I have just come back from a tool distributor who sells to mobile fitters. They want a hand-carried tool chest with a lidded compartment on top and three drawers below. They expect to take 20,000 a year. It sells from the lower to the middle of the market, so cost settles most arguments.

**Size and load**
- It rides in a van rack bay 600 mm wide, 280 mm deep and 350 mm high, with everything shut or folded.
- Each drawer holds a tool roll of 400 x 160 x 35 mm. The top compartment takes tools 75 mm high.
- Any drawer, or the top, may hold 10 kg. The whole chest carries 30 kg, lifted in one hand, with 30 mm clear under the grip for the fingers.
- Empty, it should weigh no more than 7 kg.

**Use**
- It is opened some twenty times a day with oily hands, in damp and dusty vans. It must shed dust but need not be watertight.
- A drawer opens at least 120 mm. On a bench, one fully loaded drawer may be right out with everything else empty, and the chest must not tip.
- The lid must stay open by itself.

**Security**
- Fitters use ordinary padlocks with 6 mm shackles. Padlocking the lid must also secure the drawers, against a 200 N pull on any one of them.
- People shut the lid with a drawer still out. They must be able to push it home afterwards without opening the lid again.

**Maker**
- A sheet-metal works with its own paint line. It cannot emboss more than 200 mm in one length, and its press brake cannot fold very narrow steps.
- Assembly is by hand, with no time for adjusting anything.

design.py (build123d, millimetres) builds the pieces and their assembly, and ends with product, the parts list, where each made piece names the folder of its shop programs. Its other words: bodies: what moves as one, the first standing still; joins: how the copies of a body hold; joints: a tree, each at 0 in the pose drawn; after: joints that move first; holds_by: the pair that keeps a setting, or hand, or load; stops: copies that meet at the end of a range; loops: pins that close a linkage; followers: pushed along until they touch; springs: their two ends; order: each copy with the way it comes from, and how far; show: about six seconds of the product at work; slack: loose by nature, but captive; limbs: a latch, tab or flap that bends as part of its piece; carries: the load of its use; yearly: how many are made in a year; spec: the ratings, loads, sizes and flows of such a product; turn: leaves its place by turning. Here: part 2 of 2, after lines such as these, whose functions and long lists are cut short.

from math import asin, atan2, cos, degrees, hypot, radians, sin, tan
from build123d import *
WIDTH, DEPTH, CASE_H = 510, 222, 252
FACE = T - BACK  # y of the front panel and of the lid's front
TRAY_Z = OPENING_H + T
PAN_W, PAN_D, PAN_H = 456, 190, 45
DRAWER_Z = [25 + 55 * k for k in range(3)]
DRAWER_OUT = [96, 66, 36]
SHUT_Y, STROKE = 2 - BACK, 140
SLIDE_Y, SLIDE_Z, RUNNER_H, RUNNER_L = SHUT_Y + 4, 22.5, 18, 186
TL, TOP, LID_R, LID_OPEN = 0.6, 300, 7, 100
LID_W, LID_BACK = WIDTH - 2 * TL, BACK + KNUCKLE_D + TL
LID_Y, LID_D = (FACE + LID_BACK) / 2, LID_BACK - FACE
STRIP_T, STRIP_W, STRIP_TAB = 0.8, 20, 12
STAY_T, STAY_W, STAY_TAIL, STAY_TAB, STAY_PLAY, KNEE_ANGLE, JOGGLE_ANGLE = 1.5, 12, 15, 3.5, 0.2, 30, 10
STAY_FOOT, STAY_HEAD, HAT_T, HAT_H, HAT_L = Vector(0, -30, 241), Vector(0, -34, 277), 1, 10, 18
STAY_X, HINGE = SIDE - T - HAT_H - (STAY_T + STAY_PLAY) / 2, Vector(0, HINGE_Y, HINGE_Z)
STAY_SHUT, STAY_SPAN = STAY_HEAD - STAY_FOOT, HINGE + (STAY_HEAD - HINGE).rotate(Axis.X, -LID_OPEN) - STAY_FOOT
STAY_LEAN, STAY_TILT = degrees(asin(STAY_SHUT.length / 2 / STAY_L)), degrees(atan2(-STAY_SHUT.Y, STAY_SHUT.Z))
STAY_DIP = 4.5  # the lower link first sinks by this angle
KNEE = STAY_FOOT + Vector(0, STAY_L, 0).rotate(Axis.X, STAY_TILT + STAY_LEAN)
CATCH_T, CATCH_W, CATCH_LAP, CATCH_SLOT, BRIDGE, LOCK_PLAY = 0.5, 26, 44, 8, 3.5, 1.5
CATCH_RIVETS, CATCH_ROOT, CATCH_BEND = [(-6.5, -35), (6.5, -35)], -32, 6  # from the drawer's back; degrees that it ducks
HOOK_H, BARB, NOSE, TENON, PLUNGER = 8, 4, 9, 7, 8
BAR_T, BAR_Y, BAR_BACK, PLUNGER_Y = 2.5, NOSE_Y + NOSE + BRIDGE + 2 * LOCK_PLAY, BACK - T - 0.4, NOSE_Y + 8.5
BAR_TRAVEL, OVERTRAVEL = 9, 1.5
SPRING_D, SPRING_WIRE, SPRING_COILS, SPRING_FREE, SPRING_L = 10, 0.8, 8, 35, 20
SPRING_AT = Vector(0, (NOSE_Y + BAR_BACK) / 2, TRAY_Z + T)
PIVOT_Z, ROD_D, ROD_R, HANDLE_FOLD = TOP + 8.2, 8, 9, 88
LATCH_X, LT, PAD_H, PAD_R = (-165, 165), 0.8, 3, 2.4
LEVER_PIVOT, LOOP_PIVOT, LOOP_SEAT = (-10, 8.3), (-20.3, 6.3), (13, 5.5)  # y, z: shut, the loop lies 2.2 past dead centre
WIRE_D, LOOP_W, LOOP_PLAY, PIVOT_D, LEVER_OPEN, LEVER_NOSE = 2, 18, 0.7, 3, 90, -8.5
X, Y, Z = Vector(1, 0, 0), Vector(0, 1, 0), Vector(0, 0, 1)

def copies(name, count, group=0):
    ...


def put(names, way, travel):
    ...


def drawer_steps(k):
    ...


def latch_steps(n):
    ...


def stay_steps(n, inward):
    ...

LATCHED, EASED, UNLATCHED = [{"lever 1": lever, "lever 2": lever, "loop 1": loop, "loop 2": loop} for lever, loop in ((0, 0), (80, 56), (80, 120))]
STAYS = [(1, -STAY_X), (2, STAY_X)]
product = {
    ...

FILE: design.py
    "bodies": {
        "case": ["Shell-1"],
        "lid": ["Lid-1", "Lid lug-1", *copies("Lid end", 2), *copies("Backing strip", 2), *copies("Saddle", 2), *copies("Saddle rivet", 4),
                *copies("Keeper", 2), *copies("Keeper rivet", 4), *copies("Stay bracket", 2, 1), *copies("Stay rivet", 2, 1), "Moving leaf-1", *copies("Hinge rivet", 6, 1)],
        **{f"lower link {n}": [f"Stay link-{2 * n - 1}", f"Knee rivet-{n}", f"Knee washer-{n}"] for n in (1, 2)},
        **{f"upper link {n}": [f"Stay link-{2 * n}"] for n in (1, 2)},
        "handle": ["Handle rod-1", "Handle grip-1"],
        "lock bar": ["Lock bar-1"],
        **{f"lever {n}": [f"Latch lever-{n}"] for n in (1, 2)},
        **{f"loop {n}": [f"Latch loop-{n}"] for n in (1, 2)},
        **{f"drawer {k + 1}": [f"{name}-{k + 1}" for name in ("Drawer pan", "Drawer front", "Drawer catch", "Pull trim", "Liner")]
           + copies("Slide runner", 2, k) + copies("Runner rivet", 6, k) + copies("Catch rivet", 2, k) + ["Drawer badge-1"] * (k == 0) for k in range(3)},
    },
    "joins": [  # the welds are spot welds
        *[[name, "Shell-1", "weld"] for name in ("Bottom-1", "Front panel-1", "Tray-1", *copies("Stay bracket", 2))],
        ["Front panel-1", "Tray-1", "weld"], ["Lower guide-1", "Bottom-1", "weld"],
        *[[wall, name, "weld"] for wall in copies("Inner wall", 2) for name in ("Tray-1", "Bottom-1")],
        *[[name, "Lid-1", "weld"] for name in ("Lid lug-1", *copies("Lid end", 2), *copies("Backing strip", 2))],
        *[[f"Stay bracket-{n + 2}", f"Lid end-{n}", "weld"] for n in (1, 2)],
        *[[f"Latch bracket-{n}", f"Latch base-{n}", "weld"] for n in (1, 2)],
        *[[f"{name}-{n}", f"Drawer pan-{n}", how] for n in (1, 2, 3) for name, how in (("Drawer front", "weld"), ("Liner", "rests"))],
        *[[name, f"Drawer catch-{n}", "stake"] for n in (1, 2, 3) for name in copies("Catch rivet", 2, n - 1)],
        *[[name, f"Saddle-{n}", "stake"] for n in (1, 2) for name in copies("Saddle rivet", 2, n - 1)],
        *[[name, to, "stake"] for rivets, to in (("Keeper rivet", "Lid-1"), ("Base rivet", "Front panel-1")) for name in copies(rivets, 4)],
        *[[f"Stay rivet-{n}", f"Stay bracket-{n}", "stake"] for n in (1, 2, 3, 4)],
        *[[f"Knee rivet-{n}", f"Knee washer-{n}", "stake"] for n in (1, 2)],
        *[[f"Pull trim-{n}", f"Drawer front-{n}", "crimp"] for n in (1, 2, 3)],
        ["Handle grip-1", "Handle rod-1", "overmould"],
        ["Case badge-1", "Front panel-1", "glue"], ["Drawer badge-1", "Drawer front-1", "glue"], ["Warning plate-1", "Front panel-1", "glue"],  # adhesive tape
    ],
    "joints": [
        *[{"name": f"lever {n}", "type": "hinge", "on": "case", "moves": f"lever {n}", "at": [x, FACE - LEVER_PIVOT[1], CASE_H + LEVER_PIVOT[0]],
           "axis": [-1, 0, 0], "range": [0, LEVER_OPEN], "holds_by": "hand"} for n, x in enumerate(LATCH_X, 1)],  # shut, the loop's pull holds it
        *[{"name": f"loop {n}", "type": "hinge", "on": f"lever {n}", "moves": f"loop {n}", "at": [x, FACE - LOOP_PIVOT[1], CASE_H + LOOP_PIVOT[0]],
           "axis": [1, 0, 0], "slack": True} for n, x in enumerate(LATCH_X, 1)],
        {"name": "lid", "type": "hinge", "on": "case", "moves": "lid", "at": list(HINGE), "axis": [-1, 0, 0], "range": [0, LID_OPEN], "after": UNLATCHED, "holds_by": "hand"},
        *[{"name": f"stay {n}", "type": "hinge", "on": "case", "moves": f"lower link {n}", "at": list(STAY_FOOT + x * X), "axis": [1, 0, 0],
           "range": [-STAY_DIP, degrees(atan2(STAY_SPAN.Z, STAY_SPAN.Y)) - KNEE_ANGLE / 2 - STAY_LEAN - STAY_TILT], "after": UNLATCHED} for n, x in STAYS],
        *[{"name": f"knee {n}", "type": "hinge", "on": f"lower link {n}", "moves": f"upper link {n}", "at": list(KNEE + x * X), "axis": [-1, 0, 0],
           "range": [0, 180 - KNEE_ANGLE - 2 * STAY_LEAN], "after": UNLATCHED} for n, x in STAYS],
        {"name": "handle", "type": "hinge", "on": "lid", "moves": "handle", "at": [0, LID_Y, PIVOT_Z], "axis": [1, 0, 0], "range": [-HANDLE_FOLD, HANDLE_FOLD], "holds_by": "hand"},
        {"name": "lock", "type": "slide", "on": "case", "moves": "lock bar", "at": [0, BAR_Y + TENON / 2, TRAY_Z / 2], "axis": [0, 0, 1], "range": [-OVERTRAVEL, BAR_TRAVEL]},
        *[{"name": f"drawer {k + 1}", "type": "slide", "on": "case", "moves": f"drawer {k + 1}", "at": [0, SLIDE_Y, z + SLIDE_Z], "axis": [0, -1, 0],
           "range": [-out, STROKE - out], "after": {**UNLATCHED, "lid": LID_OPEN}} for k, (z, out) in enumerate(zip(DRAWER_Z, DRAWER_OUT))],
    ],
    "loops": [{"between": [f"upper link {n}", "lid"], "at": list(STAY_HEAD + x * X), "axis": [1, 0, 0]} for n, x in STAYS],
    "followers": [{"joint": "lock", "between": ["Lock bar-1", "Lid lug-1"], "toward": 1},
                  *[{"joint": f"catch {n}", "between": [f"catch {n}", "Lock bar-1"], "toward": -1} for n in (1, 2, 3)]],
    "springs": [{"copy": "Lock spring-1", "from": ["case", list(SPRING_AT)], "to": ["lock bar", list(SPRING_AT + SPRING_L * Z)]}],
    "limbs": [{"name": f"catch {k + 1}", "of": f"Drawer catch-{k + 1}", "box": [[-CATCH_W, CATCH_ROOT, -1], [CATCH_W, CATCH_LAP, 1]],
               "at": [0, SHUT_Y - out + PAN_D + CATCH_ROOT, z], "axis": [-1, 0, 0], "range": [0, CATCH_BEND]} for k, (z, out) in enumerate(zip(DRAWER_Z, DRAWER_OUT))],
    "stops": [
        {"joint": "lid", "at": 0, "between": ["Lid-1", "Front panel-1"]},
        {"joint": "lock", "at": BAR_TRAVEL, "between": ["Lock bar-1", "Upper guide-1"]},
        *[{"joint": "lid", "at": LID_OPEN, "between": copies("Stay link", 2, k)} for k in (0, 1)],
        *[{"joint": f"lever {n}", "at": LEVER_OPEN, "between": [f"Latch lever-{n}", f"Latch bracket-{n}"]} for n in (1, 2)],
    ],
    "order": [
        {"put": ["Shell-1"]}, put(["Tray-1"], -Z, 220), put(["Front panel-1"], -Z, 270), put(copies("Inner wall", 2), -Z, 200),
        *[{"put": [f"Stay bracket-{n}"], "path": [[x, 0, 0], [0, 0, 50]]} for n, x in ((1, 10), (2, -10))],
        {"group": "bottom", "steps": [{"put": ["Bottom-1"]}, put(["Lower guide-1"], Z, 20)]}, put(["@bottom"], -Z, 30),
        put(["Lock bar-1"], Z, 270), put(["Lock spring-1"], X, 20), put(["Upper guide-1"], Z, 70), put(copies("Guide rivet", 2), Y, 20),
        *[step for s, way in enumerate((X, -X)) for step in (
            put(copies("Slide channel", 6)[s::2], way, 20), put([name for k in range(3) for name in copies("Channel rivet", 2, 2 * k + s)], way, 20))],
        *[step for n in (1, 2) for step in ({"group": f"latch {n}", "steps": latch_steps(n)}, put([f"@latch {n}"], -Y, 30))], put(copies("Base rivet", 4), -Y, 20),
        {"group": "handle", "steps": [{"put": ["Handle rod-1"]}, put(["Handle grip-1"], Z, 70)]},  # the grip is moulded in place
        {"group": "lid", "steps": [
            {"put": ["Lid-1"]}, *[{"put": [f"Lid end-{n}"], "path": [[x, 0, 0], [0, 0, -60]]} for n, x in ((1, 1), (2, -1))],
            {"put": copies("Backing strip", 2), "turn": {"at": [0, LID_BACK - TL, TOP - TL - LID_R - STRIP_TAB], "axis": [1, 0, 0], "angle": 15}, "path": [[0, -8, 0], [0, 0, -60]]},
            put(["Lid lug-1"], -Z, 60), *[{"put": [f"Stay bracket-{n}"], "path": [[x, 0, 0], [0, 0, -50]]} for n, x in ((3, 10), (4, -10))],
            put(["@handle"], Z, 30), *[{"put": [f"Saddle-{n}"], "path": [[x, 0, 0], [0, 0, 4], [0, -40, 0]]} for n, x in ((1, 24), (2, -24))],
            put(copies("Saddle rivet", 4), Z, 10), put(copies("Keeper", 2), -Y, 20), put(copies("Keeper rivet", 4), -Y, 20),
            put(["Fixed leaf-1", "Moving leaf-1"], -Z, 30), put(copies("Hinge rivet", 6, 1), Y, 20), *stay_steps(1, X), *stay_steps(2, -X)]},
        put(["@lid"], Z, 60), put(copies("Hinge rivet", 6), Y, 20),
        put(["Stay rivet-1"], X, 20), put(["Stay rivet-2"], -X, 20),  # pulled from inside with the lid open
        {"put": copies("Latch loop", 2), "path": [[0, 0, 3.5], [0, -30, 0]]},  # the loops are sprung in sideways
        *[step for k in range(3) for step in ({"group": f"drawer {k + 1}", "steps": drawer_steps(k)}, put([f"@drawer {k + 1}"], -Y, 200))],  # the runners click into their channels
        put(["Case badge-1", "Drawer badge-1", "Warning plate-1"], -Y, 20),
    ],
    "show": [
        {"move": {f"drawer {k + 1}": -out for k, out in enumerate(DRAWER_OUT)}, "seconds": 1},  # the catches snap under the hooks
        {"move": EASED, "seconds": 0.5},
        {"move": UNLATCHED, "seconds": 0.3},
        {"move": {"lid": LID_OPEN}, "seconds": 1.2},
        {"move": {"drawer 3": STROKE - DRAWER_OUT[2]}, "seconds": 0.8},
        {"move": {"drawer 3": -DRAWER_OUT[2]}, "seconds": 0.7},
        {"move": {"lid": 0}, "seconds": 1},
        {"move": EASED, "seconds": 0.3},
        {"move": LATCHED, "seconds": 0.4},
    ],
    "carries": [{"on": [f"Drawer pan-{n}"], "newtons": 100} for n in (1, 2, 3)],
    "spec": {"size": [512, None, None], "grams": 7500, "loads": [{"on": "Handle grip-1", "newtons": 375, "way": [0, 0, 1]}]},  # the chest and 30 kg of tools
}
